Subject: Remote control wall-climbing gecko, 200,000 a year

Hello,

We supply toys to a large retail chain and reopen prices with them every year. For next season they want a remote control gecko that drives up walls, for children from eight. We need 200,000 sets a year, gecko and handset, at no more than 9 dollars ex works without the handset's batteries. Expect to be asked for less the year after.

It has to drive on painted walls, glass and tiles, and on the floor too. On a wall it must hold in any heading, moving or stopped, and climb at 0.2 m/s or better. A charge should give 11 minutes of mixed driving on the wall, and recharging from an ordinary USB-C lead should take under two hours. The child steers from up to 5 m away in the same room. It should look alive: legs that move as it drives, a loose head and tail, and eyes that light.

The gecko goes in the chain's tray, 370 mm long, 210 mm wide and 50 mm high, tail straight. Keep it under 100 g, since it will fall off now and then. Children will pick it up by the head or the tail, and tug the tail with perhaps 10 N.

The handset takes AAA cells, up to 10.5 mm across and 44.5 mm long. They may be reachable only with a tool, and whatever holds the cover must not get lost. A cell put in backwards must do no harm. The set has to pass EN 71-1 and EN IEC 62115.

The factory is a plastics toy maker with a hand assembly line. It wants moulds that open straight, with side slides only where nothing else works, and no adjusting on the line.

Regards

The designer's answer:

**What keeps it on the wall**

The weight comes first, because every other load follows from it. The pieces add up to about 80 g for the gecko, or 0.79 N, and 57 g for the handset with cells. Together that is 12 g over the 125 g I had set for the pair, so I use the heavier sum for the loads.

A propeller that pushes the toy at the wall is the obvious rival to suction. For 2.1 N from a 60 mm disc, the widest the body could take, the ideal power is T^1.5/√(2ρA) = 37 W. Losses at least double it, and 11 minutes of that would take 14 Wh, a cell of some 75 g, too heavy for a 100 g toy. Suction cups on walking feet need valves and precise steps. So a fan draws air from under the belly and a soft skirt closes the gap.

The skirt's creases enclose (93 + 5.8) × (37 + 5.8) = 4,230 mm². I count 4,100, since the corners are open. At 35,000 rpm I expect 700 Pa, which gives 2.9 N. With losses in switches and fuses I reckon on 2.7 N with a full cell and 2.1 N at 3.7 V. The impeller is 28 mm across. Pressure goes with tip speed squared, so 22 mm at the same speed would leave 2.1 × (22/28)² = 1.3 N, too little over the weight.

The tyres must turn that force into grip. They stand on one diagonal of the belly, and two acetal glides on the other. The glides clear the wall by 0.3 mm until the toy rocks. With the centre of mass about 15 mm out, the weight tips it with 0.79 × 15 = 12 N mm, and a glide 33 mm from the tyres' line takes up to 0.36 N. That leaves 1.74 N on the tyres, so they need a friction coefficient of about 0.5 with some drag included. Ribbed silicone should give that on a clean wall.

**Two drives round one fan**

Both wheels on a line through the fan would steer best, but the gear bay's inner face lies 12.75 mm from the middle plane and the impeller's radius is 14. They would collide. I move each axle 14 mm along the body, one forward and one back, which leaves 0.9 mm between gear bay and fan. The right drive is then the left one turned half round, so one set of moulds makes both. The price is that the tyres scrub sideways in a turn.

Lifting the weight asks 0.79 × 9.4 / 2 = 3.7 mN m of each wheel, and I allow 5 with drag. The drive is rated at 7 and peaks at 14. A 6 × 15 coreless motor of 24,000 rpm drives a one-start worm, a 24-tooth wheel with a 9-tooth pinion, and a 24-tooth output gear: 24 × 24/9 = 64 to 1. At 5 mN m I expect 250 rpm, so π × 18.8 × 250/60 = 246 mm/s.

The worm's lead angle is 5 degrees, so it holds the toy while the bridge shorts the stopped motor, and no separate brake is needed. Its thrust at peak is 14 / 2.67 / 4.8 = 1.1 N. The worm's collar and tip bear on the nylon case with 0.08 mm of play each way, less than the motor's own end float, so the motor doesn't carry it.

**Legs, head and tail that only pretend**

Legs that carried the toy would break the seal at every step. These hang clear, with toes about 2 mm off the wall. A fourth motor for them would cost a motor, a bridge and leads, and the price rules it out. Instead an eccentric on each axle works a forked rod, which rocks one leg pair 12.5 degrees each way. The throw is 8.5 × sin 12.5° = 1.84 mm. A child will hold a leg, so each acetal rod has a bow that springs before anything breaks.

Each leg pair is one hollow polypropylene moulding, tough at 0.8 mm walls. Head and tail root hang on the same posts as the legs and flop between lugs on the hubs. The tail is soft TPE on a headed pin. A 10 N tug puts 10 / (2.6 × 3.3) = 1.2 MPa on its last neck.

**Power and control**

The toy draws about 4.3 W in mixed driving. A 3.7 V, 220 mAh cell holds 0.81 Wh, so it runs 0.19 h, or 11.4 minutes. A cell twice the size would add nearly 6 g. Charging at 0.2 A takes 1.1 h plus the taper. The cell sits in a walled pocket, away from the impeller and the pins of the sockets.

For the link I choose infrared over radio: a lamp and a receiver cost less than two radio chips, and 5 m in one room is within reach. It does need a line of sight. The shell is clear ABS with an infrared-passing black dye, so the whole back is the receiver's window and no separate one is fitted.

The fan motor stands upright, its top 26 mm above the wall, with its leads bent over beneath the ridge. The ridge reaches 43 mm with the fan off. Keyed plugs join the motors, the cell and the eye lamps to one board. The fan and cell plugs are 4 A types. If the fan jams, the controller cuts it after 0.1 s, with a resetting fuse behind that. A slide switch reached from below selects off, floor or wall.

The eyes' leads are the awkward ones. They pass the neck post in a groove, one on each side, then slide over a notched rib that keeps them off the rod. I use fine-stranded wire, because the head bends them all the time.

**Making 200,000**

At this number nearly every plastic piece is injection-moulded, with walls near 1 mm and draft along one pull. Where a cross hole would need a slide, I open it into a slot toward the parting, as on the gear case's lug. Only the worm needs a slide. Chassis, shell, head and handset are ABS, which takes screws well. Gear cases are nylon, whose greased bores serve as bearings. The axles are cold-headed steel, the tyres and keypad pressed silicone, and the skirts die-cut coated cloth.

The line first builds drives, fan, board, head and tail as groups. The chassis then lies upright in a nest. Fan, cell, drives and board go in from above, then legs, rods, head and tail, all in open view. Plugs go in, the shell comes down, and two pivot screws and four case screws close it from below. The skirts go on last. For service the same six screws free the shell.

The handset holds two AAA cells behind a door with a captive M2 screw. Moulded rails hold a reversed cell 0.4 mm short of the plus button.

**Against the brief**

- Tray: met. 327 mm long with the tail straight, at most 184 mm over the claws, 43 mm high.
- Mass: met at 80 g by sum, to be weighed.
- Hold in any heading: to be tested on each surface. It needs friction of about 0.5 at 3.7 V, and the force falls as the cell empties. The eyes flash when it is low; at what voltage the grip fails must be worked out, to set that warning.
- Climb: 0.25 m/s calculated, to be tested.
- Run time: not shown. The 11.4 minutes calculated are only 4% over, and at over 5 C the cell gives less than its rated charge. It needs a larger cell and pocket, then a test. Climbing without a break leaves 0.22 / 1.3 = 0.17 h, or 10 minutes.
- Recharge under two hours: 1.1 h plus taper, to be tested.
- Control at 5 m: to be tested.
- Moving legs, loose head and tail, lit eyes: met.
- Floor driving: to be tested, since a glide may drag.
- Lifting by head or tail: met by calculation. At the neck, 0.79 × 60 = 47 N mm gives about 7 MPa, and at the hip 0.79 × 80 / 11.2 = 5.6 MPa; ABS yields at about 40.
- Tail tug of 10 N: to be tested. The pin sees about 7 MPa, and a downward pull at the pin puts 10 × 26 / 11.2 = 23 MPa on the root's eye, which ABS stands. But a sideways pull there puts about 10 × 26 / 7 = 37 N on one small lug of the hub, and the soft tongue might slip over the pin's head. The lug's strength must be worked out, and the head widened if the tongue slips.
- AAA cells of 10.5 × 44.5 mm: met, with 10.6 mm between centres, 10.7 mm of depth and 4.2 mm left for the spring. Captive screw, reversed cell: met. Access by tool: open, until the door's edge holds.
- Falls from the wall, EN 71-1 and EN IEC 62115: to be tested.
- Straight-opening moulds and no adjusting: met, with a slide for the worm alone.
- 9 dollars, and less the year after: not costed. Parts, moulds and labour must be priced before release. Shared drive moulds, legs driven by the wheels, infrared and the shell as window all serve it.

The weak spots are my own trade-offs, and stay open. The skirt leaks at its four corners, which need closing pieces if the pressure falls short. The eye leads should last only about 28 hours of driving by my estimate, roughly 150 charges, and that needs a flex test; a wider bend at the neck would spare them. A hard pull at the battery door's nail notch lifts its edge a little, so the notch must become shallower or the door stiffer.

design.py (build123d, millimetres) builds the pieces and their assembly, and ends with product, the parts list, where each made piece names the folder of its shop programs. Its other words: bodies: what moves as one, the first standing still; joins: how the copies of a body hold; joints: a tree, each at 0 in the pose drawn; holds_by: the pair that keeps a setting, or hand, or load; stops: copies that meet at the end of a range; loops: pins that close a linkage; couples: gears, screws, belts and cables; rolls: how it runs on the floor; cables: drawn only; order: each copy with the way it comes from, and how far; show: about six seconds of the product at work; slack: loose by nature, but captive; along: threaded on before the wire is fixed; beside: lies by the product; yearly: how many are made in a year; spec: the ratings, loads, sizes and flows of such a product; turn: leaves its place by turning; drives: what moves each axis. Part 1 of 3:

FILE: design.py
"""Wall-climbing gecko with its infrared handset.

The wall is z = 0 and the origin lies under the fan. The pieces are drawn with +x toward the tail and -y on the gecko's left.
"""

import math
from functools import cache

from build123d import *


# Axes
NECK_X, HIP_X = -60, 80
WHEEL_X, AXLE_Z = 14, 9  # the left drive; the right one is turned half round about the fan
TAIL_PIN_X = 26  # from the hip
SWING = 12.5  # each leg pair, either way
LEG_POSE, HEAD_POSE, ROOT_POSE, TAIL_POSE = 12, 22, 11, -38

# Mouldings
WALL = 1
RIB = 1
DRAFT, BOSS_DRAFT = 0.7, 1
GAP = 0.2  # between mouldings that pass each other
GRIP, FINE_GRIP = 0.06, 0.04  # press fits, on the diameter: on knurls and trapped pieces; on motor shafts and plugs
CAN_GRIP, GLUE_GAP = 0.1, 0.06  # on the motors' cans; round a glued pin
PILOT, SMALL_PILOT = 1.6, 1.35  # for tapping screws 2 and 1.7
SMALL_BOSS, SMALL_CLEAR = 3.6, 1.9

# Levels above the wall, as it clings; with the fan off, tyres, bearings and drives let it stand SAG higher
SAG = 0.4
BELLY_Z = 1.6
FLOOR_Z = BELLY_Z + WALL
LEDGE_Z = 4.6
DECK_Z = LEDGE_Z + WALL
SEAM_Z = 11
HUB_Z = 18
RING_Z, RING_T = HUB_Z + GAP, 3.5
EAR_Z = RING_Z + RING_T + GAP

# Shell. Rows: x, half width at the rim, then y and z of flank, shoulder and vent band, then the crown's z
SHELL_ROWS = [
    (-59, 8, 6.6, 23.2, 5.2, 24.4, 3, 24.7, 24.8),
    (-54, 11.6, 10.1, 23.4, 8.4, 24.8, 4.5, 25.2, 25.4),
    (-48, 15.3, 13.8, 23.6, 12, 26, 6.5, 27.8, 28.5),
    (-40, 21.5, 20, 23, 17.5, 27.3, 9, 31.5, 32.5),
    (-33, 27, 25.5, 22.5, 20.3, 28.3, 10, 33, 34.3),
    (-25, 30.5, 29, 22, 21.3, 29, 10.5, 33.5, 35.2),
    (-10, 32, 30.4, 22, 21.7, 30, 11.2, 34.3, 36.2),
    (10, 32, 30.4, 22, 21.2, 30.6, 11.7, 34.6, 36.6),
    (22, 30.8, 29, 22.5, 20.2, 30.8, 12.2, 34.4, 36.5),
    (32, 28, 26, 23.3, 19, 30.6, 12.3, 34, 36),
    (42, 23.8, 21.8, 24, 16.6, 30, 11, 32.8, 34.6),
    (51, 19.8, 17.8, 24.3, 14, 29, 9, 31.2, 32.6),
    (60, 15.6, 13.8, 24.3, 11, 27.5, 7, 29, 30),
    (70, 11.2, 9.6, 23.8, 7.8, 25.3, 4.6, 25.9, 26.2),
    (79, 8.2, 6.8, 23.2, 5.3, 24.4, 3, 24.7, 24.8),
]
SHELL_WALL = 1.1
WAIST_Z, WAIST_STEP = 16, 0.7  # the step along each side
NOSE_X, END_X = -25, 46.3  # where the nose begins; both end walls
SHELL_RIM = [(-70, EAR_Z), (NOSE_X - 8, EAR_Z), (NOSE_X, SEAM_Z), (END_X, SEAM_Z), (END_X + 4, EAR_Z), (90, EAR_Z)]
RIDGE_ROWS = [(-56, 1.6, 22.5, 27), (-50, 5.6, 24, 32), (-44, 6.4, 27, 36), (-36, 6.4, 30, 39), (-20, 6.4, 32, 41.5), (5, 6.4, 33, 42.5),
              (30, 6.4, 32.5, 41.5), (45, 6.4, 30.5, 39.5), (55, 6.4, 28, 37), (66, 5.6, 24, 32.5), (77, 1.6, 22.5, 27)]  # x, half width, foot, top
RIDGE_TEETH = [(-21, 41.4), (-8, 42.2), (5, 42.5), (18, 42.3), (31, 41.4), (44, 39.6), (54, 37.3)]
EAR_OUT = [(8.6, 12), (8, 23), (7, 23.4), (6.9, 25.1), (5.9, 25.5), (5.7, 26.6)]
EAR_IN = [(7.2, 18), (7, 22.3), (6, 22.6), (5.85, 24), (4.85, 24.5), (4.7, 25.6)]
VENT_X, VENT_PITCH, VENTS, VENT_W = -11.5, 7.6, 6, 1.2
VENT_Y, VENT_RAKE = (5.6, 10.4), 4
GILLS, GILL_W = [((23, 13.8), (27, 17.8)), ((30.5, 13.6), (34.5, 16.8))], 1.6
RELIEF = 0.5
SHELL_PANELS = [
    [(-35, 17), (-29, 12.6), (-13.5, 12.8), (-26.5, 19.6)],
    [(-18.5, 18), (-13.5, 15.6), (-11.5, 19.4)],
    [(-1, 24.8), (4, 22.8), (30, 20.4), (45, 17), (35, 23.4), (33, 22.6), (4, 25.6)],
    [(-45.2, 12.2), (-44.2, 11), (-40.2, 14.4), (-41.2, 15.6)],
    [(-41.6, 8.8), (-40.6, 7.6), (-36.6, 11), (-37.6, 12.2)],
]
SHELL_SEAMS, SEAM_W = [  # beads round the shoulder panels, along the vents, and on to the hip
    [(-30, 20.2), (-37.6, 17), (-29.6, 11), (-11, 11.4), (-9.6, 20.2)],
    [(-7, 12.4), (10, 12.6), (20.6, 13.1)],
    [(35, 13.6), (46, 11.8), (66, 7.4)],
], 0.8
COLLAR_XS, COLLAR_W = (-48.5, 69.5), 1.8
EAR_PITS, PIT_D = [(-52.5, 6.4, 25.2), (73.5, 5.4, 25.1)], 1.4
POST_D, POST_ROOT_D, POST_Z = 4.3, 6, 13.8  # neck and hip posts
PIVOT_SCREW_L = 10  # its steel runs on past the post's root
CASE_SCREWS = [(x, side * y) for x, y in ((-40.5, 10), (38.5, 14.3)) for side in (1, -1)]
WELL_D, WELL_Z = 4.3, 16.3

# Legs. A limb: the centres of its two round ends, and its radii at even steps between them
LEG_RIM_Z, LEG_SLOPE, LEG_SINK, LEG_WALL = 10.5, 0.095, 1, 0.8  # the rim falls toward the toes; the limbs' axes lie under it
HUB_R = 9
FRONT_LIMBS = [((-2.2, 1.5), (16.8, 42.2), (5.7, 6.1, 7.6, 8.1, 7.2)), ((19.5, 48), (-3.5, 66.5), (6.6, 7.7, 8.1, 8, 7.5)),
               ((-5, 69), (-15.8, 79.8), (5, 5.3, 5.8, 5.7)), ((-5, 64), (-17.8, 65), (4.2, 4.6, 4.9, 4.5)), ((24, 45.5), (30.5, 48.5), (3.8, 3.3, 2.8))]
FRONT_DISCS = [((23.8, 44.8), 6, 14.6), ((-4.6, 69), 4, 11)]  # centre, radius, top
FRONT_CLAWS = [((-19, 79), (-23.4, 80)), ((-18, 82), (-21.2, 85.2)), ((-15, 83), (-16.2, 87.2)), ((-19.5, 65), (-23.6, 65.2))]
FRONT_SCALES = [((12, 61.5), (25, 50.5), 6, 25), ((12, 23), (16.4, 32), 3, 0)]  # first, last, count, the way they point
FRONT_MUSCLE = ((13, 53.2), (0, 63.7), (3.6, 4.8, 5, 4), 4.2)  # a limb, and its lift
REAR_LIMBS = [((-3.5, 3.5), (-17.3, 36), (7.6, 9.4, 9.9, 9.1, 7.6)), ((-17, 40), (-9.8, 68.5), (6.6, 7.2, 8.4, 8.5, 8)),
              ((-11.8, 69), (-10, 83.6), (5, 5.3, 5.8, 5.6)), ((-7, 68), (0, 77.5), (4, 4.3, 4.6, 4.2)), ((-20, 38.5), (-27.4, 35.4), (5.4, 4.4, 3))]
REAR_DISCS = [((-17.5, 40), 6, 15.4), ((-6, 70), 4.5, 11.2)]
REAR_CLAWS = [((-12.2, 85.5), (-14, 89.8)), ((-9.8, 86.5), (-9.3, 90.8)), ((-7.4, 85.5), (-5, 89.6)), ((1, 79), (3.4, 82.2))]
REAR_SCALES = [((-3, 21.4), (-7.2, 29.4), 3, 20)]
FRONT_WARTS, REAR_WARTS = [(0, 0.35, 0.8, 5)], [(0, 0.35, 0.75, 4), (1, 0.3, 0.75, 4)]  # rows along a limb's crown: the limb, from, to, count
WART_R, WART_H = 2.4, 0.4
THIGH_PEG, PEG_D, THIGH_PEG_ROOT = (-14.6, -20.3), 2.2, 16  # inside the left thigh
THORN_R, SCALE_L = (2.4, 1.1), 4.2
LEVER = 8.5  # the rod's pin on a hub, beside the post
LEVER_PIN_D, PIN_TOP = 2, EAR_Z - 0.6
RING_D, RING_BORE = 12, POST_ROOT_D + 0.5  # the eyes of head and tail root, on their posts
ARM = [(0, 5), (5, 5), (9, 7)]  # from an eye: distance and half width
STOP_TAB, STOP_R = 3.4, 8.2  # the tab behind an eye: its width and reach
STOP, STOP_H = [(6.1, 0), (8, 0), (7.1, 2.4), (5.1, 2)], 1.8  # lugs on the hubs, between which the tab flops
HEAD_PLAY, ROOT_PLAY, TAIL_PLAY = 11, 28, 50

# Head, from the neck post
HEAD_RIM_Z = 13
CHEEK = [(-61, 0), (-59, 6.5), (-52, 13.5), (-41, 20.5), (-29, 23.5), (-18.5, 23), (-12, 17.5), (-10.1, 8.5), (-9.8, 0)]
CHEEK_OUT = [(12, 1.005), (16.5, 0.975), (20.5, 0.89), (23.3, 0.7), (24.6, 0.4)]  # z, share of the outline
CHEEK_IN = [(11.5, 0.955), (16.2, 0.926), (19.8, 0.848), (22.3, 0.675), (23.5, 0.39)]
CHEEK_X = -31
CASQUE_ROWS = [(-55, 3.5, 18.8, 20.2), (-50, 7, 22, 25), (-42, 12, 23.5, 28.5), (-34, 18, 23.2, 32), (-27, 19.8, 24, 34.5),
               (-20, 17.4, 26.5, 36), (-14, 12.4, 29.5, 36.5), (-8, 6.5, 32, 36)]  # x, y and z of the edge, the crown's z
CASQUE_END = [(-8.7, 17), (-9.6, 40)]
CRESTS = [[(-52, 1.6, 21.5, 24), (-48, 2, 24, 27.4), (-43, 1.8, 26, 29)],
          [(-39, 1.8, 27, 30.6), (-33, 2.8, 29.5, 35), (-26, 2.8, 32, 37.6), (-18, 2.4, 33.5, 38.4), (-10.5, 1.8, 33.5, 37.6)]]
EYE, EYE_D, EYE_SEAT_Z = (-40.5, 11.6), 10, 25.4
LID_OUT = [(7.9, 15), (7.7, 22), (7.3, 24.8), (6.4, 26.1), (5.6, 26.5)]
LID_IN = [(6.85, 14), (6.6, 22), (6.2, 24.4), (5.75, EYE_SEAT_Z)]
NOSTRIL, NOSTRIL_R, NOSTRIL_PIT = (-54, 5, 20.6), 2.2, 1.4
BROW, BROW_W, BROW_H = (8.8, -135, -20), 1.2, 0.7  # an arc about each eye: radius, from, to
CREST_TOOTH = (-22, 38)
LIP = [(12, 1.02), (16.2, 0.994)]  # the lower lip stands out from the cheek
JAW_Z, JAW_T, JAW_SHARE = 17.1, 1.1, 0.87
JAW_SCREWS = [(-24, 13), (-24, -13)]
NECK_RIBS = (-4.5, -1.55, 1.55, 4.5)  # they carry the arm
GROOVE_R, GROOVE_W, GROOVE_Z = 4.6, 0.7, RING_Z + RING_T - 0.75  # one of the eyes' leads passes each side of the post

# Tail root, from the hip post, and tail, from its pin
ROOT_RIM_Z = 14.5
ROOT_SCUTE = (9.2, 32, 8.4, 8.2)  # from, to, half width, height
ROOT_PLAN = [(0, 0), (0.02, 0.5), (0.12, 0.86), (0.4, 1), (0.7, 0.9), (0.88, 0.66), (0.98, 0.28), (1, 0)]  # shares of length and half width
ROOT_FINS = [(11, 16.5, 21.8, 24.4), (17.3, 30, 21.8, 25.2)]  # from, to, foot, top
TAIL_Z, TONGUE_T, TONGUE_R, TONGUE_W = 11.5, 2.7, 4.5, 4
TAIL_STOP = [(4.4, 0), (6.1, 0), (5.2, 2.4), (3.3, 1.6)]  # lugs under the root, which catch the tongue's neck
TAIL_PIN_D, TAIL_HEAD_D, TAIL_HEAD_T = 3, 9, 2
TAIL_SEGMENTS = [(6.8, 22.5, 7, 8.6), (23.5, 37.4, 6.6, 8.2), (38.4, 50, 6.2, 7.6), (51, 62, 5.4, 6.8), (63, 73.6, 4.6, 6)]
TAIL_TIP = (74.6, 99, 3.5, 5)
SHIELD_PLAN = [(0, 0), (0.03, 0.36), (0.25, 0.66), (0.6, 0.94), (0.88, 0.96), (0.98, 0.55), (1, 0)]
TIP_PLAN = [(0, 0), (0.03, 0.55), (0.18, 0.98), (0.45, 0.9), (0.75, 0.58), (0.96, 0.3), (1, 0)]
FIN_H, SPINE_W, TAIL_WALL = 2.4, 2.6, 1.2

# Chassis and skirt
PLATE_L, PLATE_W = 93, 37
FRAME = (20, 50, 24.5)  # the ledge behind the tub: from, to, half width
NOSE_TIP_Y = 9.2
GRILLE = [(7.8, 2.3, 58), (4, 2, 24)]  # radius, width and angle of each ring's four slots
GRILLE_T, GRILLE_PAD = 1.6, (14.6, 16.4)  # the floor is thicker under the impeller, to these radii
BEAD_D, LABEL, GATE_MARK, EJECTOR_MARK, MARK_H = 22.5, (28.5, 10, 18), (-34, 2.8), (37.2, 2.8), 0.15
GLIDE, GLIDE_D, GLIDE_Z = (30.5, 13.5), 6, 0.3
GLIDE_STEM, GLIDE_HEAD = 2.5, [(2.5, 0), (2.4, 0.5), (1.2, 1.3)]  # staked inside
SKIRT_T, SKIRT_W, SKIRT_SLOPE = 0.2, 5.4, 45  # each strip flares from the belly's edge, and its foot lies on the wall
SKIRT_IN, CREASE_Y, CREASE_R = 0.2, 2.9, 0.6  # from the belly's edge: where it begins, and where it meets the wall
LAND_W = 1.6  # the sloping land that the strips are stuck to
LAND_Z = CREASE_Y * math.tan(math.radians(SKIRT_SLOPE)) + SKIRT_T / math.cos(math.radians(SKIRT_SLOPE)) - SAG
SCALLOP_L, SCALLOP_DEPTH = 18, 2.1  # where a tyre passes the side skirt; it is cut from the foot only

# Fan
FAN_MOTOR = (7, 16, 1, 5, 2.5)  # can, its length, shaft, its length, nose
FAN_GAP = 0.6  # under and over the impeller
IMPELLER_D, IMPELLER_Z, BLADES, BLADE_H = 28, BELLY_Z + GRILLE_T + FAN_GAP, 8, 3
BLADE = [(7, 0), (10.4, -30), (13.6, -53)]  # radius and angle along a blade
FAN_SCREW, FAN_SLEEVE_H, FAN_HOOK_W = (13, 12.5), 8.5, 3
SEAT_Z = IMPELLER_Z + BLADE_H + RIB + FAN_GAP  # the bosses under the fan frame
MOTOR_SEAT = 1.5  # above them
FAN_FACE_Z = SEAT_Z + MOTOR_SEAT

# Drives. Their pieces have the axle as z, which counts from the gecko's middle plane; y is up
WHEEL_MOTOR = (6, 15, 0.8, 4.5, 2.2)
MODULE, BACKLASH, SHIFT = 0.4, 0.07, 0.4
WHEEL_TEETH, PINION_TEETH, GEAR_TEETH = 24, 9, 24  # worm wheel, its pinion, output gear: 64 to 1
GEAR_W = 2
STEP_COLLAR_R, GEAR_HUB_R = 1.4, 2.4  # the gears' thrust faces
TRACK_W, TRACK_DEPTH = 1.6, 0.35  # each gear's gate lies just outside its thrust face, over a ring groove in case or cover
STEP_ANGLE = 30
STEP_X, STEP_Y = (MODULE * (PINION_TEETH + GEAR_TEETH) / 2 * f(math.radians(STEP_ANGLE)) for f in (math.cos, math.sin))
WORM_R, WORM_L, WORM_X, WORM_Y = 2.3, 5, 3.7, 12.7  # a lead of 5 degrees: with the motor braked, it holds the gecko on the wall
WORM_UP = STEP_Y + MODULE * WHEEL_TEETH / 2 + WORM_R
WORM_COLLAR, WORM_TIP = (2, 0.25), (1.4, 1.3)  # diameter and length; both bear on the case, which so takes the worm's thrust
THRUST_PLAY = 0.08  # each way: less than the motor's own end float
MOTOR_X = 2  # its front face
WHEEL_FLOOR_Y, GEAR_Y = WORM_Y - GEAR_W / 2 - 0.3, WORM_Y + GEAR_W / 2 + 0.3
GEAR_FLOOR_Y, COVER_Y = GEAR_Y - 0.15, GEAR_Y + GEAR_W + 0.3
CASE_WALL, GEAR_BAY, WHEEL_BAY, MOTOR_BAY = 1.1, 5.2, 5.45, 3.05
BAY_FROM, BAY_TO = MOTOR_X - WHEEL_MOTOR[1] - 0.15, WORM_X + WORM_L + WORM_TIP[1] + THRUST_PLAY
CASE_TOP = WORM_UP + MOTOR_BAY + CASE_WALL + 0.1
LUG_X, LUG_Y, LUG_T, LUG_SLOT, FOOT_X = 15.4, 13.2, 2.4, 2.2, 8.5  # the lug's seat is level with the axle
DRIVE_STOP_L, DRIVE_PLAY, DRIVE_RIB_Z = 4, 0.1, 4.8  # the stop behind a drive; its top, and that of the ribs beside the foot
HOOK_W, HOOK_BARB, HOOK_XS = 4.6, 0.5, (5.8, -9)
AXLE_D, AXLE_Y, AXLE_L = 2, 9.8, 16
JOURNAL_D, JOURNAL_Y = 2.8, GEAR_Y + GEAR_W + 0.15  # it runs in the cover; gear and eccentric are pressed up to its ends
GEAR_PIN_D, GEAR_PIN_L, GEAR_PIN_HOLE = 1, 8, 1.04
GEAR_PIN_Y = COVER_Y + WALL - GEAR_PIN_L  # it is shut in between blind holes in case and cover
TYRE_D, TYRE_W, TYRE_Y, TREADS = 2 * (AXLE_Z + SAG), 4, 22.4, 40
RIM_D, RIM_BEAD, STRETCH = 15, 0.5, 0.03
THROW = LEVER * math.sin(math.radians(SWING))
ECCENTRIC_D, ECCENTRIC_Y, ECCENTRIC_W = 7.2, 18.9, 2.5
ECCENTRIC_ROOM = 0.5  # in its pocket, on the side of the drive
ROD_W, ROD_T, ROD_Z, ROD_OUT_Y = 2.2, 2, RING_Z + 0.1, 20.1
ROD_TOP = ROD_Z + ROD_T
ROD_BOW = [(30, -ROD_OUT_Y), (31.2, 3), (36.4, 3), (48, -LEVER)]
FORK_Z, PRONG_Z, PRONG_T, FORK_LEAD = 14.8, 5.9, (1.7, 3.6), 0.8  # a prong's thickness at its tip and at the rod
GUIDE_XS = (WHEEL_X - 11, WHEEL_X + 11)  # a guide on each side of the fork
KEEPER_X, KEEPER_Y, KEEPER_L = -(ROD_BOW[0][0] + ROD_BOW[1][0]) / 2, 8, 6  # a rib over the front rod's bow, beside the eyes' leads
FORK_RAMP = 0.4  # on the cover's bearing boss, which the prongs pass

# Cell and board
CELL = (28, 17, 7)
CELL_X, TAPE_T, TAPE_R = 30.6, 1, 1
POCKET_X, POCKET_Y, POCKET_END = 15.7, 9.15, 24  # the walls between cell and fan
POCKET_ZS = (10.4, 6)  # the side walls beside the fan, and behind it
BOARD = [(1.2, 6), (6, 1.2), (6, -4.6), (27, -4.6), (33.8, 2.2), (33.8, 24.5), (24, 28.7), (11.7, 30.6), (2.3, 30.6), (1.2, 30.4)]
BOARD_Z, BOARD_T, BOARD_HOLE = 11.4, 0.8, 2
BOARD_SCREWS = [(4, 20.4), (30.6, 20.6)]
USB_X, USB_Y, USB_W, USB_H = 7, 28.4, 9.4, 3.5  # USB Type-C: the receptacle's mouth lies at the flank, so that a plug goes fully home
CHARGE_LAMP, LAMP_NOTCH = (14.2, 28.6), 1.6
SWITCH, SWITCH_BODY, SWITCH_TRAVEL = (19.4, 25.9), (10.6, 4.4, 4.5), 2
SWITCH_PINS, SWITCH_LEGS, SWITCH_HOLES = (-3, -1, 1, 3), (-5.1, 5.1), (0.9, 1.5)
SOCKET_PLACES, FAN_SOCKET, CELL_SOCKET = {"right": (8.6, 5.8), "eyes": (14, 5.8), "left": (9.6, -1.6)}, (18.5, 12.6), (26.2, 12.6)
PICOBLADE = {"ways": 2, "body": (4.25, 3.2, 4.2), "offset": 0.45, "pitch": 1.25, "pin": 0.32, "tail": 2.3, "hole": 0.5, "mated": 5.7}  # Molex
FAN_KK, CELL_KK = ({"ways": ways, "body": (2.54 * ways, 5.8, 3.3), "pitch": 2.54, "pin": 0.64, "tail": 3.5, "hole": 1.19, "mated": 16} for ways in (2, 3))  # Molex KK 254
WIRE_D, POWER_WIRE_D, EYE_WIRE_D, LAMP_PITCH = 0.8, 1, 0.6, 2.54  # 28, 26 and 32 AWG; the eyes' leads flex, and have 19 strands of 0.05
EYE_WIRE_Z = GROOVE_Z + EYE_WIRE_D / 2
REST_X, REST_YS, REST_Z = -22, (-8, 3), 23  # a notched rib that carries the eyes' leads clear of the rod; they slide across it as the head swings

# Handset: its window looks along +x, and it lies on its battery door
HANDSET_AT, HANDSET_TURN = (240, 52), 150
HANDSET = [(25, 0), (25, 15), (23.5, 30), (17, 41), (3, 47), (-14, 48), (-28, 45), (-33, 38), (-28, 30), (-20.5, 22), (-18.5, 11), (-18.5, 0)]
HANDSET_SEAM, HANDSET_WALL = 15, 1.3
TOP_OUT, TOP_IN = [(15, 0), (18, 0.4), (20.6, 1.8), (22, 4.2)], [(14, 1.25), (17.7, 1.7), (19.7, 2.8), (20.7, 4.6)]  # z, and how far in
BOTTOM_OUT, BOTTOM_IN = [(15, 0), (11, 0.4), (7.8, 1.8), (6, 4.2)], [(16, 1.25), (11.3, 1.7), (8.6, 2.8), (7.3, 4.6)]
HANDSET_SCREWS, HANDSET_WELL_Z = [(x, side * y) for x, y in ((17.3, 24), (-23, 38.5)) for side in (1, -1)], 12.4
HUMP = (-14.5, 13, 28)
BAY, AAA_D, AAA_L = (-11.3, 10.3, 25, 12), 10.3, 44.3  # from, to, half length, depth: for two IEC R03 (AAA) cells
AAA_XS, AAA_Z = (-5.8, 4.8), 6.7
DOOR_T, DOOR_LAP, DOOR_SCREW, DOOR_TABS, TAB_W = 1.3, 1.2, (13.7, 0), (12, -12), 5
WEB_Z, NUT_Z = (1.6, 2.6), 5.6  # the door under its screw's head; the brass insert
CAPTIVE_L, CAPTIVE_THREAD, CAPTIVE_NECK, CAPTIVE_HOLE = 7, 3, 1.4, 1.6  # M2: once through the door's hole, the thread stays behind it
DOOR_TONGUE_W, DOOR_RIB = 5.6, (9, 10, 20, 3.2)  # they tie the door to its screw's boss; the rib: from, to, half length, top
NAIL_NOTCH = (4.5, 11.5, 2.1)  # from, to, depth: close to the screw
CONTACT_T, CONTACT_W, CONTACT_TAB, BUTTON_H = 0.3, 9, 1.6, 1
TAG_PROUD = 1.5  # above the board
RAIL_H, RAIL_GAPS, ROOF_GAPS = BUTTON_H + 0.4, (5, 7.4), (1.6, 8.6)  # plus, minus; a cell that is turned round lands on the rails, short of the button
SIGN, SIGN_YS = (4, 1, 0.3), (8, 12.5)  # the bars of the polarity signs, and how far they lie from their contacts
WINDOW_W, WINDOW_Z, WINDOW_X = 30, (10.5, 19.5), (21.8, 22.8, 25.2)
KEYS = [((5, 33.5), 8), ((-7, 33.5), 8), ((-0.5, -18), 8), ((-0.5, -32), 8), ((-6.5, 5), 4.5), ((-6.5, -5), 4.5)]  # drive, steer and trim
KEY_H, MAT_T, INFRARED_X = 9.5, 0.8, 14.8
STRAP_X, STRAP_W, KEYPAD_PEGS = -1, 4, (20, -9)  # the keypad's strap runs between the contacts' solder joints
PILL_D, PILL_T, KEY_TRAVEL = 3, 0.5, 1
HANDSET_BOARD = [(21.6, 0), (21.6, 27), (12, 39), (4, 43.5), (-14.5, 43.5), (-14.5, 0)]
HANDSET_BOARD_Z, HANDSET_BOARD_T, HANDSET_HOLE, CONTACT_HOLE = 14, 1, 2.2, 1.9


def lean(height, degrees=DRAFT):
    return height * math.tan(math.radians(degrees))


def turned(point, degrees):
    a = math.radians(degrees)
    return point[0] * math.cos(a) - point[1] * math.sin(a), point[0] * math.sin(a) + point[1] * math.cos(a)


def both_sides(half):
    """A whole outline from the half of it that has y >= 0."""
    return [*half, *((x, -y) for x, y in reversed(half) if y)]


def inset(points, by):
    """A closed outline, with every side moved inward."""
    area = sum(a[0] * b[1] - a[1] * b[0] for a, b in zip(points, [*points[1:], points[0]]))
    moved = []
    for k, here in enumerate(points):
        before, after = (Vector(here) - Vector(points[k - 1])).normalized(), (Vector(points[(k + 1) % len(points)]) - Vector(here)).normalized()
        shift = (before + after) * (by * math.copysign(1, area) / (1 + before.dot(after)))
        moved.append((here[0] - shift.Y, here[1] + shift.X))
    return moved


def row_at(rows, x):
    """The row at x, on curves that pass through the given rows and never overshoot them."""
    rates = [[(v - u) / (b[0] - a[0]) for u, v in zip(a, b)] for a, b in zip(rows, rows[1:])]
    slopes = [rates[0], *([2 * p * q / (p + q) if p * q > 0 else 0 for p, q in zip(a, b)] for a, b in zip(rates, rates[1:])), rates[-1]]
    k = min(max(sum(row[0] <= x for row in rows) - 1, 0), len(rows) - 2)
    step = rows[k + 1][0] - rows[k][0]
    t = (x - rows[k][0]) / step
    return [(1 + 2 * t) * (1 - t) ** 2 * a + t * (1 - t) ** 2 * step * p + t * t * (3 - 2 * t) * b + t * t * (t - 1) * step * q
            for a, b, p, q in zip(rows[k], rows[k + 1], slopes[k], slopes[k + 1])]


def hull(rows, section, count, wall=0, span=None):
    """A creased body along x. section gives the corners (y, z) of a row's right half, from the foot up; wall moves the skin inward."""
    start, end = span or (rows[0][0], rows[-1][0])
    wires = []
    for k in range(count):
        x = start + (end - start) * k / (count - 1)
        row = row_at(rows, x)
        steep = math.hypot(1, row_at(rows, x + 0.5)[1] - row_at(rows, x - 0.5)[1])
        half = section(row)
        corners = inset([*half, *((-y, z) for y, z in reversed(half) if y)], wall * steep)
        wires.append(Wire.make_polygon([(x, y, z) for y, z in corners]))
    return Solid.make_loft(wires)


def cushion(contours):
    """A smooth body through closed contours (z, points), one above the other."""
    return Solid.make_loft([Wire([Edge.make_spline([(x, y, z) for x, y in points], periodic=True, parameters=list(range(len(points) + 1)))])
                            for z, points in contours])


def spun(profile, at=(0, 0)):
    """A round body about an upright axis, from its outline (r, z)."""
    with BuildPart() as body:
        with BuildSketch(Plane.XZ):
            Polygon((0, profile[0][1]), *profile, (0, profile[-1][1]), align=None)
        revolve(axis=Axis.Z)
    return Pos(*at) * body.part


def post(at, d, tip, root):
    """A drafted boss or core pin, d across at its tip."""
    return spun([(d / 2, tip), (d / 2 + lean(abs(root - tip), BOSS_DRAFT), root)], at)


def pilot(at, mouth, depth):
    """A drafted hole for a tapping screw 2 that comes from below."""
    return spun([(PILOT / 2 + lean(depth / 2 + 0.5, 0.6), mouth - 0.5), (PILOT / 2 - lean(depth / 2, 0.6), mouth + depth)], at)


def block(x0, x1, y0, y1, tip, root):
    """A drafted rib, pad or pocket with these sizes at its tip."""
    return Solid.make_loft([Wire.make_polygon([(x, y, z) for x, y in inset([(x0, y0), (x1, y0), (x1, y1), (x0, y1)], by)])
                            for z, by in ((tip, 0), (root, -lean(abs(root - tip))))], ruled=True)


def rib(a, b, tip, root, thick=RIB):
    heading = math.degrees(math.atan2(b[1] - a[1], b[0] - a[0]))
    return Location((*a, 0), heading) * block(0, math.dist(a, b), -thick / 2, thick / 2, tip, root)


def prism(points, plane, start, end):
    with BuildPart() as body:
        with BuildSketch(plane.offset(start)):
            Polygon(*points, align=None)
        extrude(amount=end - start, dir=plane.z_dir)
    return body.part


def shell_section(row):
    _, rim, *corners, crown = row
    waist = rim - lean(WAIST_Z - SEAM_Z, 3)
    return [(rim + lean(3, 3), SEAM_Z - 3), (waist, WAIST_Z), (waist - WAIST_STEP, WAIST_Z + WAIST_STEP), *zip(corners[::2], corners[1::2]), (0, crown)]


def fin_section(row):
    _, half, foot, top = row
    return [(half, foot), (0.55, top)]


@cache
def shell_skin(wall=0, span=None):
    return hull(SHELL_ROWS, shell_section, 24, wall, span)


def under_rim():
    """All that lies below the shell's rim."""
    return prism([*SHELL_RIM, (SHELL_RIM[-1][0], -5), (SHELL_RIM[0][0], -5)], Plane.XZ, -50, 50)


def vent_lines():
    lines = [(((VENT_X + k * VENT_PITCH, VENT_Y[0]), (VENT_X + k * VENT_PITCH + VENT_RAKE, VENT_Y[1])), VENT_W) for k in range(VENTS)]
    return [([(x, side * y) for x, y in ends], width) for ends, width in [*lines, *((gill, GILL_W) for gill in GILLS)] for side in (1, -1)]


def tooth(x, z):
    """The notch behind a plate of the ridge or the crest."""
    return prism([(x, z + 1), (x + 0.3, z - 0.7), (x + 9, z + 1)], Plane.XZ, -3, 3)


def bead(points, width):
    """The plan of a raised line."""
    with BuildSketch() as line:
        for a, b in zip(points, points[1:]):
            SlotCenterPoint(((a[0] + b[0]) / 2, (a[1] + b[1]) / 2), b, width)
    return line.sketch


def shell_outside():
    with BuildPart() as panels:
        add([prism([(x, side * y) for x, y in panel], Plane.XY, 22, 40) for panel in SHELL_PANELS for side in (1, -1)])
        for seam in SHELL_SEAMS:
            for side in (1, -1):
                extrude(Pos(0, 0, 22.5) * bead([(x, side * y) for x, y in seam], SEAM_W), 18, dir=(0, 0, 1))
        with Locations(*[(x, 0, 26) for x in COLLAR_XS]):
            Box(COLLAR_W, 40, 16)
        add(shell_skin(-RELIEF, (-52, 73)), mode=Mode.INTERSECT)
    with BuildPart() as ridge:
        add(hull(RIDGE_ROWS, fin_section, 20))
        add([tooth(*at) for at in RIDGE_TEETH], mode=Mode.SUBTRACT)
    with BuildPart() as outside:
        add(shell_skin())
        add([spun(EAR_OUT, (x, 0)) for x in (NECK_X, HIP_X)])
        add(ridge.part)
        add(panels.part)
        add([post((x, y), PIT_D, z - 0.4, z + 2) for x, y, z in EAR_PITS], mode=Mode.SUBTRACT)
    return outside.part


def make_shell():
    with BuildPart() as features:
        add([post((x, 0), d, tip, 30) for x in (NECK_X, HIP_X) for d, tip in ((POST_D, POST_Z), (POST_ROOT_D, RING_Z))])
        add([post(at, 4, WELL_Z + WALL, 40) for at in CASE_SCREWS])
        add(rib((END_X - SHELL_WALL / 2, -25), (END_X - SHELL_WALL / 2, 25), ROD_Z, 45, SHELL_WALL))  # bulkheads
        add(rib((SHELL_WALL / 2 - END_X, -NOSE_TIP_Y - 0.3), (SHELL_WALL / 2 - END_X, NOSE_TIP_Y + 0.3), EAR_Z + 0.6, 45, SHELL_WALL))
        add([rib((x, -12), (x, 12), EAR_Z + 0.1, 30, SHELL_WALL) for x in (NECK_X, HIP_X)])
        add([rib((start, 0), (end, 0), EAR_Z + 0.1, 40, SHELL_WALL) for start, end in ((END_X - 0.5, HIP_X + 9), (NECK_X - 9, 0.5 - END_X))])
        add([rib((END_X - 0.5, side * 13), (HIP_X, side * 5.6), EAR_Z + 0.6, 40, SHELL_WALL) for side in (1, -1)])
        for turn in (0, 180):  # these hold the rods and the drives down
            add([Rot(0, 0, turn) * rib((x, 1.5 - ROD_OUT_Y), (x, -1.5 - ROD_OUT_Y), ROD_TOP + GAP, 40, 1.3) for x in GUIDE_XS])
            add(Rot(0, 0, turn) * rib((WHEEL_X - 3, -WORM_Y - 1.5), (WHEEL_X + 3, -WORM_Y - 1.5), AXLE_Z + CASE_TOP + GAP, 40, SHELL_WALL))
        add(rib((KEEPER_X - KEEPER_L / 2, KEEPER_Y), (KEEPER_X + KEEPER_L / 2, KEEPER_Y), ROD_TOP + GAP, 40))  # it keeps the front rod from rolling
    with BuildPart() as room:
        add(shell_skin(SHELL_WALL, (SHELL_ROWS[0][0] + 0.5, SHELL_ROWS[-1][0] - 0.5)))
        add([spun(EAR_IN, (x, 0)) for x in (NECK_X, HIP_X)])
        add(hull([(x, half - 1, foot - 0.4, top - 2.1) for x, half, foot, top in RIDGE_ROWS], fin_section, 18, span=(-51, 68)))
        add(under_rim())
        add(features.part, mode=Mode.SUBTRACT)
    with BuildPart() as shell:
        add(shell_outside())
        add(room.part, mode=Mode.SUBTRACT)
        with BuildSketch(Plane.XY.offset(28)):
            for (a, b), width in vent_lines():
                SlotCenterPoint(((a[0] + b[0]) / 2, (a[1] + b[1]) / 2), b, width)
        extrude(amount=12, mode=Mode.SUBTRACT)
        with BuildPart(mode=Mode.SUBTRACT):
            add([pilot((x, 0), POST_Z, PIVOT_SCREW_L + 1) for x in (NECK_X, HIP_X)])
            add([pilot(at, WELL_Z + WALL, 8) for at in CASE_SCREWS])
            add(block(END_X - 2, END_X + 1, -LEVER - 2.5, -2, ROD_TOP + GAP, HUB_Z))  # the rear rod passes freely
            add(block(NECK_X + RING_D / 2, 2 - END_X, -2, 2, EAR_Z + 0.6, HUB_Z))  # room over the eyes' leads
            add(port_notches())
    return shell.part


def port_notches():
    """For the USB-C receptacle and the charging lamp"""
    return [block(x - width / 2, x + width / 2, 29, 34, BOARD_Z + BOARD_T + high, SEAM_Z - 1)
            for x, width, high in ((USB_X, USB_W, USB_H), (CHARGE_LAMP[0], LAMP_NOTCH, LAMP_NOTCH))]


def leg_rim(y):
    return LEG_RIM_Z - LEG_SLOPE * abs(y)


def limb(a, b, radii, wall=0, lift=0, rim=leg_rim):
    """A spindle with rounded ends from a to b, whose axis lies just under the rim."""
    start, end = (Vector(x, y, rim(y) - LEG_SINK + lift) for x, y in (a, b))
    length = (end - start).length
    crown = [(length * k / (len(radii) - 1), r - wall) for k, r in enumerate(radii)]
    first, last = crown[0][1], crown[-1][1]
    with BuildPart() as spindle:
        with BuildSketch():
            with BuildLine():
                RadiusArc((-first, 0), crown[0], first)
                Spline(*crown, tangents=((1, 0), (1, 0)))
                RadiusArc(crown[-1], (length + last, 0), last)
                Line((-first, 0), (length + last, 0))
            make_face()
        revolve(axis=Axis.X)
    way = (end - start).normalized()
    return Plane(start, x_dir=way, z_dir=way.cross(Vector(0, 0, -1))).location * spindle.part


def under_legs(rise=0):
    return prism([(-100, leg_rim(100) + rise), (0, LEG_RIM_Z + rise), (100, leg_rim(100) + rise), (100, -20), (-100, -20)], Plane.YZ, -50, 50)


def thorn(a, b):
    """A claw or scale on the rim, which tapers from a to b."""
    start, end = (Vector(x, y, leg_rim(y) - 0.3) for x, y in (a, b))
    return Solid.make_cone(*THORN_R, (end - start).length, Plane(start, x_dir=(end - start).cross(Vector(0, 0, 1)).cross(end - start) * -1, z_dir=end - start))


def stop_lugs(outline, width, play):
    """The plans of two lugs, which a bar of that width along +x meets when it has turned by play either way."""
    return [[turned((x, side * (width / 2 + y)), side * play) for x, y in outline] for side in (1, -1)]


def tab_heading(toward, play):
    """An eye's tab points at the body, or away from the rod by as much as it has more play than the head."""
    return 90 - 90 * toward + HEAD_PLAY - play


def warts(a, b, radii, first, last, count):
    """A row of low round scales along a limb's crown."""
    rows = [(k / (len(radii) - 1), r) for k, r in enumerate(radii)]
    shares = [first + (last - first) * k / (count - 1) for k in range(count)]
    places = [(Vector(a) + (Vector(b) - Vector(a)) * share, row_at(rows, share)[1]) for share in shares]
    return [Pos(at.X, at.Y, leg_rim(at.Y) - LEG_SINK + r + WART_H - WART_R) * Rot(90, 0, 0) * Solid.make_sphere(WART_R) for at, r in places]


def leg_pair(limbs, discs, claws, scales, rows, toward, play, muscle=None):
    """toward: 1 if the body lies on the hub's +x side, else -1."""
    (root, joint, _), (knee, foot, _) = limbs[:2]
    spikes = list(claws)
    for first, last, count, way in scales:
        for k in range(count):
            at = Vector(first) + (Vector(last) - Vector(first)) * (k / (count - 1))
            spikes.append((tuple(at)[:2], tuple(at + Vector(turned((SCALE_L, 0), way)))[:2]))
    with BuildPart() as ribs:
        add(post((0, 0), POST_D + 2.3, POST_Z + GAP, HUB_Z))
        add(rib((0, 0), joint, LEG_RIM_Z + 2.2, HUB_Z + 2, LEG_WALL))
        add([rib((0, 0), turned((HUB_R + 4, 0), angle), POST_Z + 0.6, HUB_Z + 2, LEG_WALL) for angle in (25, 155)])
        for a, b, shares in ((root, joint, (0.4, 0.72)), (knee, foot, (0.5,))):
            way = Vector(b) - Vector(a)
            across = Vector(-way.Y, way.X).normalized() * 10.5
            for share in shares:
                at = Vector(a) + way * share
                add(rib(tuple(at - across)[:2], tuple(at + across)[:2], leg_rim(at.Y) + 3, HUB_Z + 2, LEG_WALL))
    with BuildPart() as room:
        add(spun([(HUB_R - 0.85, LEG_RIM_Z - 2), (HUB_R - 1.7, HUB_Z - 1.5), (HUB_R - 2.2, HUB_Z - WALL)]))
        for shape in limbs:
            add(limb(*shape, wall=LEG_WALL))
        for at, r, top in discs:
            add(spun([(r - 0.6, -1), (r - 1, top - 1.8), (r * 0.55, top - 1.4)], at))
        add(ribs.part, mode=Mode.SUBTRACT)
    with BuildPart() as lever:
        add(post((0, LEVER), LEVER_PIN_D + 1.2, HUB_Z, LEG_RIM_Z + 2))
        add([spun([(HUB_R - 0.45, LEG_RIM_Z - 2), (HUB_R - 1.25, HUB_Z - 1.2)]), limb(*limbs[0], wall=LEG_WALL / 2)], mode=Mode.SUBTRACT)
        add(spun([(LEVER_PIN_D / 2, HUB_Z - 0.5), (LEVER_PIN_D / 2 - 0.02, PIN_TOP - 0.5), (LEVER_PIN_D / 2 - 0.3, PIN_TOP)], (0, LEVER)))
        if toward < 0:
            mirror(about=Plane.XZ, mode=Mode.REPLACE)
    with BuildPart() as legs:
        add(spun([(HUB_R + 0.1, LEG_RIM_Z - 2), (HUB_R - 0.7, HUB_Z - 1), (HUB_R - 1.6, HUB_Z)]))
        for shape in limbs:
            add(limb(*shape))
        if muscle:
            add(limb(*muscle[:3], lift=muscle[3]))
        for at, r, top in discs:
            add(spun([(r + 0.4, 0), (r, top - 1.2), (r - 0.6, top - 0.5), (r * 0.62, top - 0.4), (r * 0.5, top)], at))
        add([thorn(*spike) for spike in spikes])
        add([wart for k, *row in rows for wart in warts(*limbs[k], *row)])
        add(under_legs(), mode=Mode.SUBTRACT)
        add(room.part, mode=Mode.SUBTRACT)
        split(bisect_by=Plane.XZ, keep=Keep.BOTTOM)
        mirror(about=Plane.XZ)
        add(lever.part)
        add([Rot(0, 0, tab_heading(toward, play)) * prism(lug, Plane.XY, HUB_Z - WALL, HUB_Z + STOP_H) for lug in stop_lugs(STOP, STOP_TAB, play)])
        add(spun([(3.15, LEG_RIM_Z), (3.1, POST_Z + GAP), (POST_D / 2 + 0.17, POST_Z + GAP), (POST_D / 2 + 0.22, HUB_Z - 0.3), (POST_D / 2 + 0.5, HUB_Z + 0.01)]),
            mode=Mode.SUBTRACT)
    return legs.part


def make_front_legs():
    return leg_pair(FRONT_LIMBS, FRONT_DISCS, FRONT_CLAWS, FRONT_SCALES, FRONT_WARTS, 1, HEAD_PLAY, FRONT_MUSCLE)


def make_rear_legs():
    with BuildPart() as legs:
        add(leg_pair(REAR_LIMBS, REAR_DISCS, REAR_CLAWS, REAR_SCALES, REAR_WARTS, -1, ROOT_PLAY))
        add(post(THIGH_PEG, PEG_D, leg_rim(THIGH_PEG[1]) + 2, THIGH_PEG_ROOT))
    return legs.part


def ring_arm(length, toward, play):
    """The eye that hangs on a post, its arm along x, and its tab."""
    with BuildPart() as arm:
        with BuildSketch(Plane.XY.offset(RING_Z)):
            Circle(RING_D / 2)
            with Locations(Rot(0, 0, 90 + 90 * toward)):
                Polygon(*both_sides([*ARM, (length, ARM[-1][1])])[::-1], align=None)
            with Locations(Rot(0, 0, tab_heading(toward, play))):
                Rectangle(STOP_R, STOP_TAB, align=(Align.MIN, Align.CENTER))
        extrude(amount=RING_T, taper=DRAFT)
        add(spun([(RING_BORE / 2, RING_Z - 0.1), (RING_BORE / 2 + lean(RING_T), RING_Z + RING_T - 0.3), (RING_BORE / 2 + 0.38, RING_Z + RING_T + 0.05)]), mode=Mode.SUBTRACT)
    return arm.part


def arm_notch(start, end, half):
    """The opening under an arm."""
    return prism([(-half - 1.5, 8), (-half, RING_Z), (half, RING_Z), (half + 1.5, 8)], Plane.YZ, start, end)


def cheek_outline(share):
    return [(CHEEK_X + (x - CHEEK_X) * share, y * share) for x, y in both_sides(CHEEK)]


def casque_section(row):
    _, edge_y, edge_z, crown = row
    return [(edge_y + lean(edge_z - SEAM_Z, 3), SEAM_Z), (edge_y, edge_z), (edge_y * 0.45, edge_z + (crown - edge_z) * 0.62), (0, crown)]


def behind_casque(wall=0):
    (x0, z0), (x1, z1) = CASQUE_END
    return prism([(x0 - wall, z0), (x1 - wall, z1), (0, z1), (0, 0), (x0 - wall + lean(z0, 2), 0)], Plane.XZ, -30, 30)


def eye_wire_notch():
    """The leads leave the head through its arm, under the back wall"""
    return block(-11, -8.2, -0.8, 0.8, GROOVE_Z + 1.4, RING_Z - 1)


def eye_wire_groove():
    """In the arm's upper face, round the post, and out along the tab"""
    with BuildPart() as groove:
        with BuildSketch(Plane.XY.offset(GROOVE_Z)) as plan:
            Circle(GROOVE_R + GROOVE_W / 2)
            Rectangle(2 * (STOP_R + GAP), 2 * GROOVE_W)
            fillet(plan.vertices().filter_by_position(Axis.X, -RING_D / 2, RING_D / 2).filter_by_position(Axis.Y, -1, 1), 1.7)
            Circle(GROOVE_R - GROOVE_W / 2, mode=Mode.SUBTRACT)
        extrude(amount=1)
    return groove.part


def brows():
    radius, start, end = BROW
    with BuildPart() as ridges:
        with BuildSketch(Plane.XY.offset(22)):
            with Locations(EYE):
                SlotArc(Edge.make_circle(radius, start_angle=start, end_angle=end), BROW_W)
            mirror(about=Plane.XZ)
        extrude(amount=14, dir=(0, 0, 1))
        add(hull(CASQUE_ROWS, casque_section, 8, -BROW_H, (-50, -28)), mode=Mode.INTERSECT)
    return ridges.part


def make_head():
    eyes = [(EYE[0], side * EYE[1]) for side in (1, -1)]
    with BuildPart() as room:
        add(hull(CASQUE_ROWS, casque_section, 14, WALL, (-49, CASQUE_ROWS[-1][0])))
        add(behind_casque(WALL), mode=Mode.SUBTRACT)
        add(cushion([(z, cheek_outline(share)) for z, share in CHEEK_IN]))
        add([spun(LID_IN, at) for at in eyes])
        add([post(at, SMALL_BOSS, JAW_Z + JAW_T, 34) for at in JAW_SCREWS], mode=Mode.SUBTRACT)
        add([rib((-9, y), (-16, y), RING_Z + 0.1, 40, 1.2) for y in NECK_RIBS], mode=Mode.SUBTRACT)
        add([post(at, EYE_D + 2.4, EYE_SEAT_Z, 36) for at in eyes], mode=Mode.SUBTRACT)
    with BuildPart() as head:
        add(hull(CASQUE_ROWS, casque_section, 14))
        add(behind_casque(), mode=Mode.SUBTRACT)
        add(cushion([(z, cheek_outline(share)) for z, share in CHEEK_OUT]))
        add(cushion([(z, cheek_outline(share)) for z, share in LIP]))
        add([spun(LID_OUT, at) for at in eyes])
        add(brows())
        add([hull(rows, fin_section, 8) for rows in CRESTS])
        add(tooth(*CREST_TOOTH), mode=Mode.SUBTRACT)
        with Locations(*[(NOSTRIL[0], side * NOSTRIL[1], NOSTRIL[2]) for side in (1, -1)]):
            Sphere(NOSTRIL_R)
        add([post((NOSTRIL[0] - 0.4, side * NOSTRIL[1]), NOSTRIL_PIT, NOSTRIL[2] + 1, 26) for side in (1, -1)], mode=Mode.SUBTRACT)
        split(bisect_by=Plane.XY.offset(HEAD_RIM_Z))
        add(room.part, mode=Mode.SUBTRACT)
        add(ring_arm(9.4, 1, HEAD_PLAY))
        add([arm_notch(-13, -5, 7.4), eye_wire_notch(), eye_wire_groove()], mode=Mode.SUBTRACT)
        add([spun([(EYE_D / 2, EYE_SEAT_Z - 1), (EYE_D / 2, EYE_SEAT_Z + 1.4), (EYE_D / 2 + 0.25, 34)], at) for at in eyes], mode=Mode.SUBTRACT)
        add([spun([(SMALL_PILOT / 2, JAW_Z), (SMALL_PILOT / 2, JAW_Z + 6)], at) for at in JAW_SCREWS], mode=Mode.SUBTRACT)
    return head.part


def make_jaw_cover():
    with BuildPart() as cover:
        with BuildSketch(Plane.XY.offset(JAW_Z)):
            with BuildLine():
                Spline(*cheek_outline(JAW_SHARE), periodic=True)
            make_face()
            with Locations(*JAW_SCREWS):
                Circle(SMALL_CLEAR / 2, mode=Mode.SUBTRACT)
        extrude(amount=JAW_T, dir=(0, 0, 1))
        for side in (1, -1):  # ribs that hold the lenses up
            add(rib((EYE[0] + 4.7, side * (EYE[1] - 1.5)), (EYE[0] + 4.7, side * (EYE[1] + 1.5)), EYE_SEAT_Z - WALL, JAW_Z + 0.5))
    return cover.part


def make_eye():
    """A lens with a socket for its lamp; its flange's upper face is z = 0."""
    r = (EYE_D + GRIP) / 2
    with BuildPart() as lens:
        with BuildSketch(Plane.XZ):
            with BuildLine():
                Polyline((r - 1.1, 0.6), (r - 1.1, -WALL), (r + 0.6, -WALL), (r + 0.6, 0), (r, 0), (r, 1.1))
                TangentArc((0, 5.2), (r, 1.1), tangent=(1, 0))
                Polyline((0, 5.2), (0, 4), (1.54, 3.7), (1.54, -0.2), (2.55, -0.2), (2.6, 2.7), (2.9, 2.7), (3.6, 1.8), (r - 1.1, 0.6))
            make_face()
        revolve(axis=Axis.Z)
    return lens.part


def fin(start, end, foot, top, half=1.5):
    """A dorsal spine that rises toward the tail."""
    base = [(start, 0.6), (start + (end - start) * 0.7, half), (end, 0.6)]
    tip = [(end - 2.2, 0.35), (end - 1.2, 0.5), (end - 0.4, 0.35)]
    return Solid.make_loft([Wire.make_polygon([(x, y, z) for x, y in both_sides(half_outline)]) for z, half_outline in ((foot, base), (top, tip))], ruled=True)


def scute(start, end, half, high, plan, floor=TAIL_Z, ridge=0.2):
    """A segment of the tail, which narrows to a ridge."""
    middle = start + (end - start) * 0.55
    outline = both_sides([(start + (end - start) * u, half * v) for u, v in plan])
    return cushion([(floor + high * up, [(middle + (x - middle) * long, y * (1 - narrow * (1 - ridge))) for x, y in outline])
                    for up, long, narrow in ((0, 1, 0), (0.4, 0.985, 0.15), (0.75, 0.96, 0.52), (1, 0.92, 1))])


def hollow_scute(start, end, half, high, plan, floor, ridge, wall):
    return scute(start + wall, end - wall, half - wall, high - wall + 0.1, plan, floor - 0.1, ridge)


def make_tail_root():
    with BuildPart() as room:
        add(hollow_scute(*ROOT_SCUTE, ROOT_PLAN, ROOT_RIM_Z, 0.33, 1.25))
        add(post((TAIL_PIN_X, 0), TAIL_PIN_D + 2, ROOT_RIM_Z - 0.2, 24), mode=Mode.SUBTRACT)
        add([rib((TAIL_PIN_X, -8), (TAIL_PIN_X, 8), ROOT_RIM_Z - 0.2, 24), rib((17, 0), (ROOT_SCUTE[1], 0), ROOT_RIM_Z - 0.2, 24)], mode=Mode.SUBTRACT)
        add(rib((17, -9), (17, 9), ROOT_RIM_Z - 0.2, 24), mode=Mode.SUBTRACT)
        add([block(TAIL_PIN_X - 0.7, TAIL_PIN_X + 3, y - 2, y + 2, ROOT_RIM_Z - 0.2, 24) for y in (6.4, -6.4)], mode=Mode.SUBTRACT)  # pads for the lugs
    with BuildPart() as root:
        add(scute(*ROOT_SCUTE, ROOT_PLAN, ROOT_RIM_Z, 0.35))
        add([fin(*shape) for shape in ROOT_FINS])
        add(ring_arm(12.5, -1, ROOT_PLAY))
        add(room.part, mode=Mode.SUBTRACT)
        add(arm_notch(5, 13, ARM[-1][1] + 0.3), mode=Mode.SUBTRACT)
        add([Pos(TAIL_PIN_X, 0) * prism(lug, Plane.XY, TAIL_Z + 0.3, ROOT_RIM_Z + 0.5) for lug in stop_lugs(TAIL_STOP, TONGUE_W, TAIL_PLAY)])
        add(spun([(TAIL_PIN_D / 2, ROOT_RIM_Z - 1), (TAIL_PIN_D / 2, ROOT_RIM_Z + 5.5)], (TAIL_PIN_X, 0)), mode=Mode.SUBTRACT)
    return root.part

def make_tail():
    with BuildPart() as tail:
        with BuildSketch(Plane.XY.offset(TAIL_Z)):
            Circle(TONGUE_R)
            with Locations((5, 0)):
                Rectangle(10, TONGUE_W)
            Circle(TAIL_PIN_D / 2 + 0.7, mode=Mode.SUBTRACT)
        extrude(amount=TONGUE_T)
        for start, end, half, high in TAIL_SEGMENTS:
            add(scute(start, end, half, high, SHIELD_PLAN))
            add(fin(start + 1.5, end - 1, TAIL_Z + high * 0.8, TAIL_Z + high + FIN_H * high / 8, half * 0.24))
        add(scute(*TAIL_TIP, TIP_PLAN))
        add([block(end - 2, end + 3, -SPINE_W / 2, SPINE_W / 2, TAIL_Z + high * 0.55, TAIL_Z)
             for _, end, _, high in TAIL_SEGMENTS])  # the necks that bend
        add([hollow_scute(*segment, SHIELD_PLAN, TAIL_Z, 0.2, TAIL_WALL) for segment in TAIL_SEGMENTS], mode=Mode.SUBTRACT)
        add(scute(TAIL_TIP[0] + 2.5, TAIL_TIP[1] - 5, TAIL_TIP[2] - 1.5, TAIL_TIP[3] - 1.8, TIP_PLAN, TAIL_Z - 0.1, 0.4), mode=Mode.SUBTRACT)
    return tail.part


def make_tail_pin():
    """z = 0 is the head's upper face."""
    shoulder = ROOT_RIM_Z - TAIL_Z + GAP
    with BuildPart() as pin:
        add(spun([(TAIL_HEAD_D / 2 - 0.5, -TAIL_HEAD_T), (TAIL_HEAD_D / 2, 0.5 - TAIL_HEAD_T), (TAIL_HEAD_D / 2, 0), (TAIL_PIN_D / 2 + 0.5, 0), (TAIL_PIN_D / 2 + 0.47, shoulder),
                  ((TAIL_PIN_D - GLUE_GAP) / 2, shoulder), ((TAIL_PIN_D - GLUE_GAP) / 2, shoulder + 2.8), (TAIL_PIN_D / 2 - 0.3, shoulder + 3.1)]))
        with BuildSketch(Plane.XY.offset(-TAIL_HEAD_T)):
            SlotOverall(5, 1.2)
        extrude(amount=0.45, mode=Mode.SUBTRACT)
    return pin.part


def tub_outline(by, z):
    """The chassis' wall, which follows the shell's rim."""
    side = [(x, row_at(SHELL_ROWS, x)[1]) for x in (NOSE_X + (END_X - NOSE_X) * k / 8 for k in range(9))]
    points = [(x, y, z) for x, y in inset(both_sides([(-END_X, NOSE_TIP_Y), *side]), by)]
    right, left = points[1:10], points[10:19]
    return Wire([Edge.make_line(points[0], right[0]), Edge.make_spline(right), Edge.make_line(right[-1], left[0]),
                 Edge.make_spline(left), Edge.make_line(left[-1], points[-1]), Edge.make_line(points[-1], points[0])])


def tub(*levels):
    return Solid.make_loft([tub_outline(by, z) for z, by in levels], ruled=True)


def skirt_land(length, across):
    edge, low = across / 2, LAND_Z - lean(LAND_W, SKIRT_SLOPE)
    section = [(edge - 0.5, DECK_Z), (edge - 0.5, LAND_Z), (edge, LAND_Z), (edge + LAND_W, low), (edge + LAND_W + 0.3, low), (edge + LAND_W + 0.3 + lean(DECK_Z - low), DECK_Z)]
    return prism(section, Plane.YZ, 1 - length / 2, length / 2 - 1)


def eccentric_pocket():
    return block(WHEEL_X - 4.5, WHEEL_X + 4.5, -TYRE_Y, ECCENTRIC_ROOM - ECCENTRIC_Y, AXLE_Z - THROW - ECCENTRIC_D / 2 - GAP, DECK_Z + 0.1)


def drive_stop():
    """A rib with a lead-in, which keeps the drive from sliding inward along its axle."""
    face, root = CASE_WALL + DRIVE_PLAY - GEAR_FLOOR_Y, FLOOR_Z - 0.5
    section = [(face, root), (face, DRIVE_RIB_Z - 0.5), (face + 0.5, DRIVE_RIB_Z), (face + RIB, DRIVE_RIB_Z), (face + RIB + lean(DRIVE_RIB_Z - root), root)]
    return prism(section, Plane.YZ, WHEEL_X - DRIVE_STOP_L / 2, WHEEL_X + DRIVE_STOP_L / 2)


def drive_seat():
    """The boss under a drive's lug, its ribs, the drive's stop, and the slot for its foot."""
    x, y, root = WHEEL_X + LUG_X, -LUG_Y, FLOOR_Z - 0.5
    return [post((x, y), 4.2, AXLE_Z, root), rib((x, y), (x + 4.2, y), AXLE_Z, root), rib((x, y), (x, 0.3 - PLATE_W / 2), AXLE_Z, root), drive_stop(),
            *(rib((WHEEL_X + FOOT_X + side * 1.15, 0.5 - PLATE_W / 2), (WHEEL_X + FOOT_X + side * 1.15, -11), DRIVE_RIB_Z, root) for side in (1, -1))]


def rod_guide(x):
    """A post with a flared slot."""
    half = ROD_W / 2 + GAP
    slot = [(half, RING_Z), (half + 0.02, ROD_TOP - 0.4), (half + 0.42, ROD_TOP + 0.01)]
    with BuildPart() as guide:
        add(rib((x, half + 1 - ROD_OUT_Y), (x, -half - 1 - ROD_OUT_Y), ROD_TOP, DECK_Z - 0.5))
        add(prism([(side * y - ROD_OUT_Y, z) for side in (1, -1) for y, z in slot[::side]], Plane.YZ, x - 1, x + 1), mode=Mode.SUBTRACT)
    return guide.part


def cell_pocket():
    """Walls that keep the cell from the impeller, its grit and the sockets' pins; the board rests on the one across."""
    root, thick = FLOOR_Z - 0.5, 0.9
    sides = [rib((start, side * POCKET_Y), (end, side * POCKET_Y), top, root, thick) for side in (1, -1)
             for start, end, top in ((POCKET_X - RIB / 2, POCKET_END, POCKET_ZS[0]), (POCKET_END - 1, END_X - 1, POCKET_ZS[1]))]
    return [rib((POCKET_X, 0.2 - POCKET_Y), (POCKET_X, POCKET_Y - 0.2), BOARD_Z, root), *sides]


def wire_rest():
    top, (left, right) = REST_Z + 1.2, REST_YS
    with BuildPart() as rest:
        add(rib((REST_X, left - RIB), (REST_X, right + RIB), top, FLOOR_Z - 0.5))
        add(block(REST_X - RIB, REST_X + RIB, left, right, REST_Z - EYE_WIRE_D / 2, top + 0.1), mode=Mode.SUBTRACT)
    return rest.part
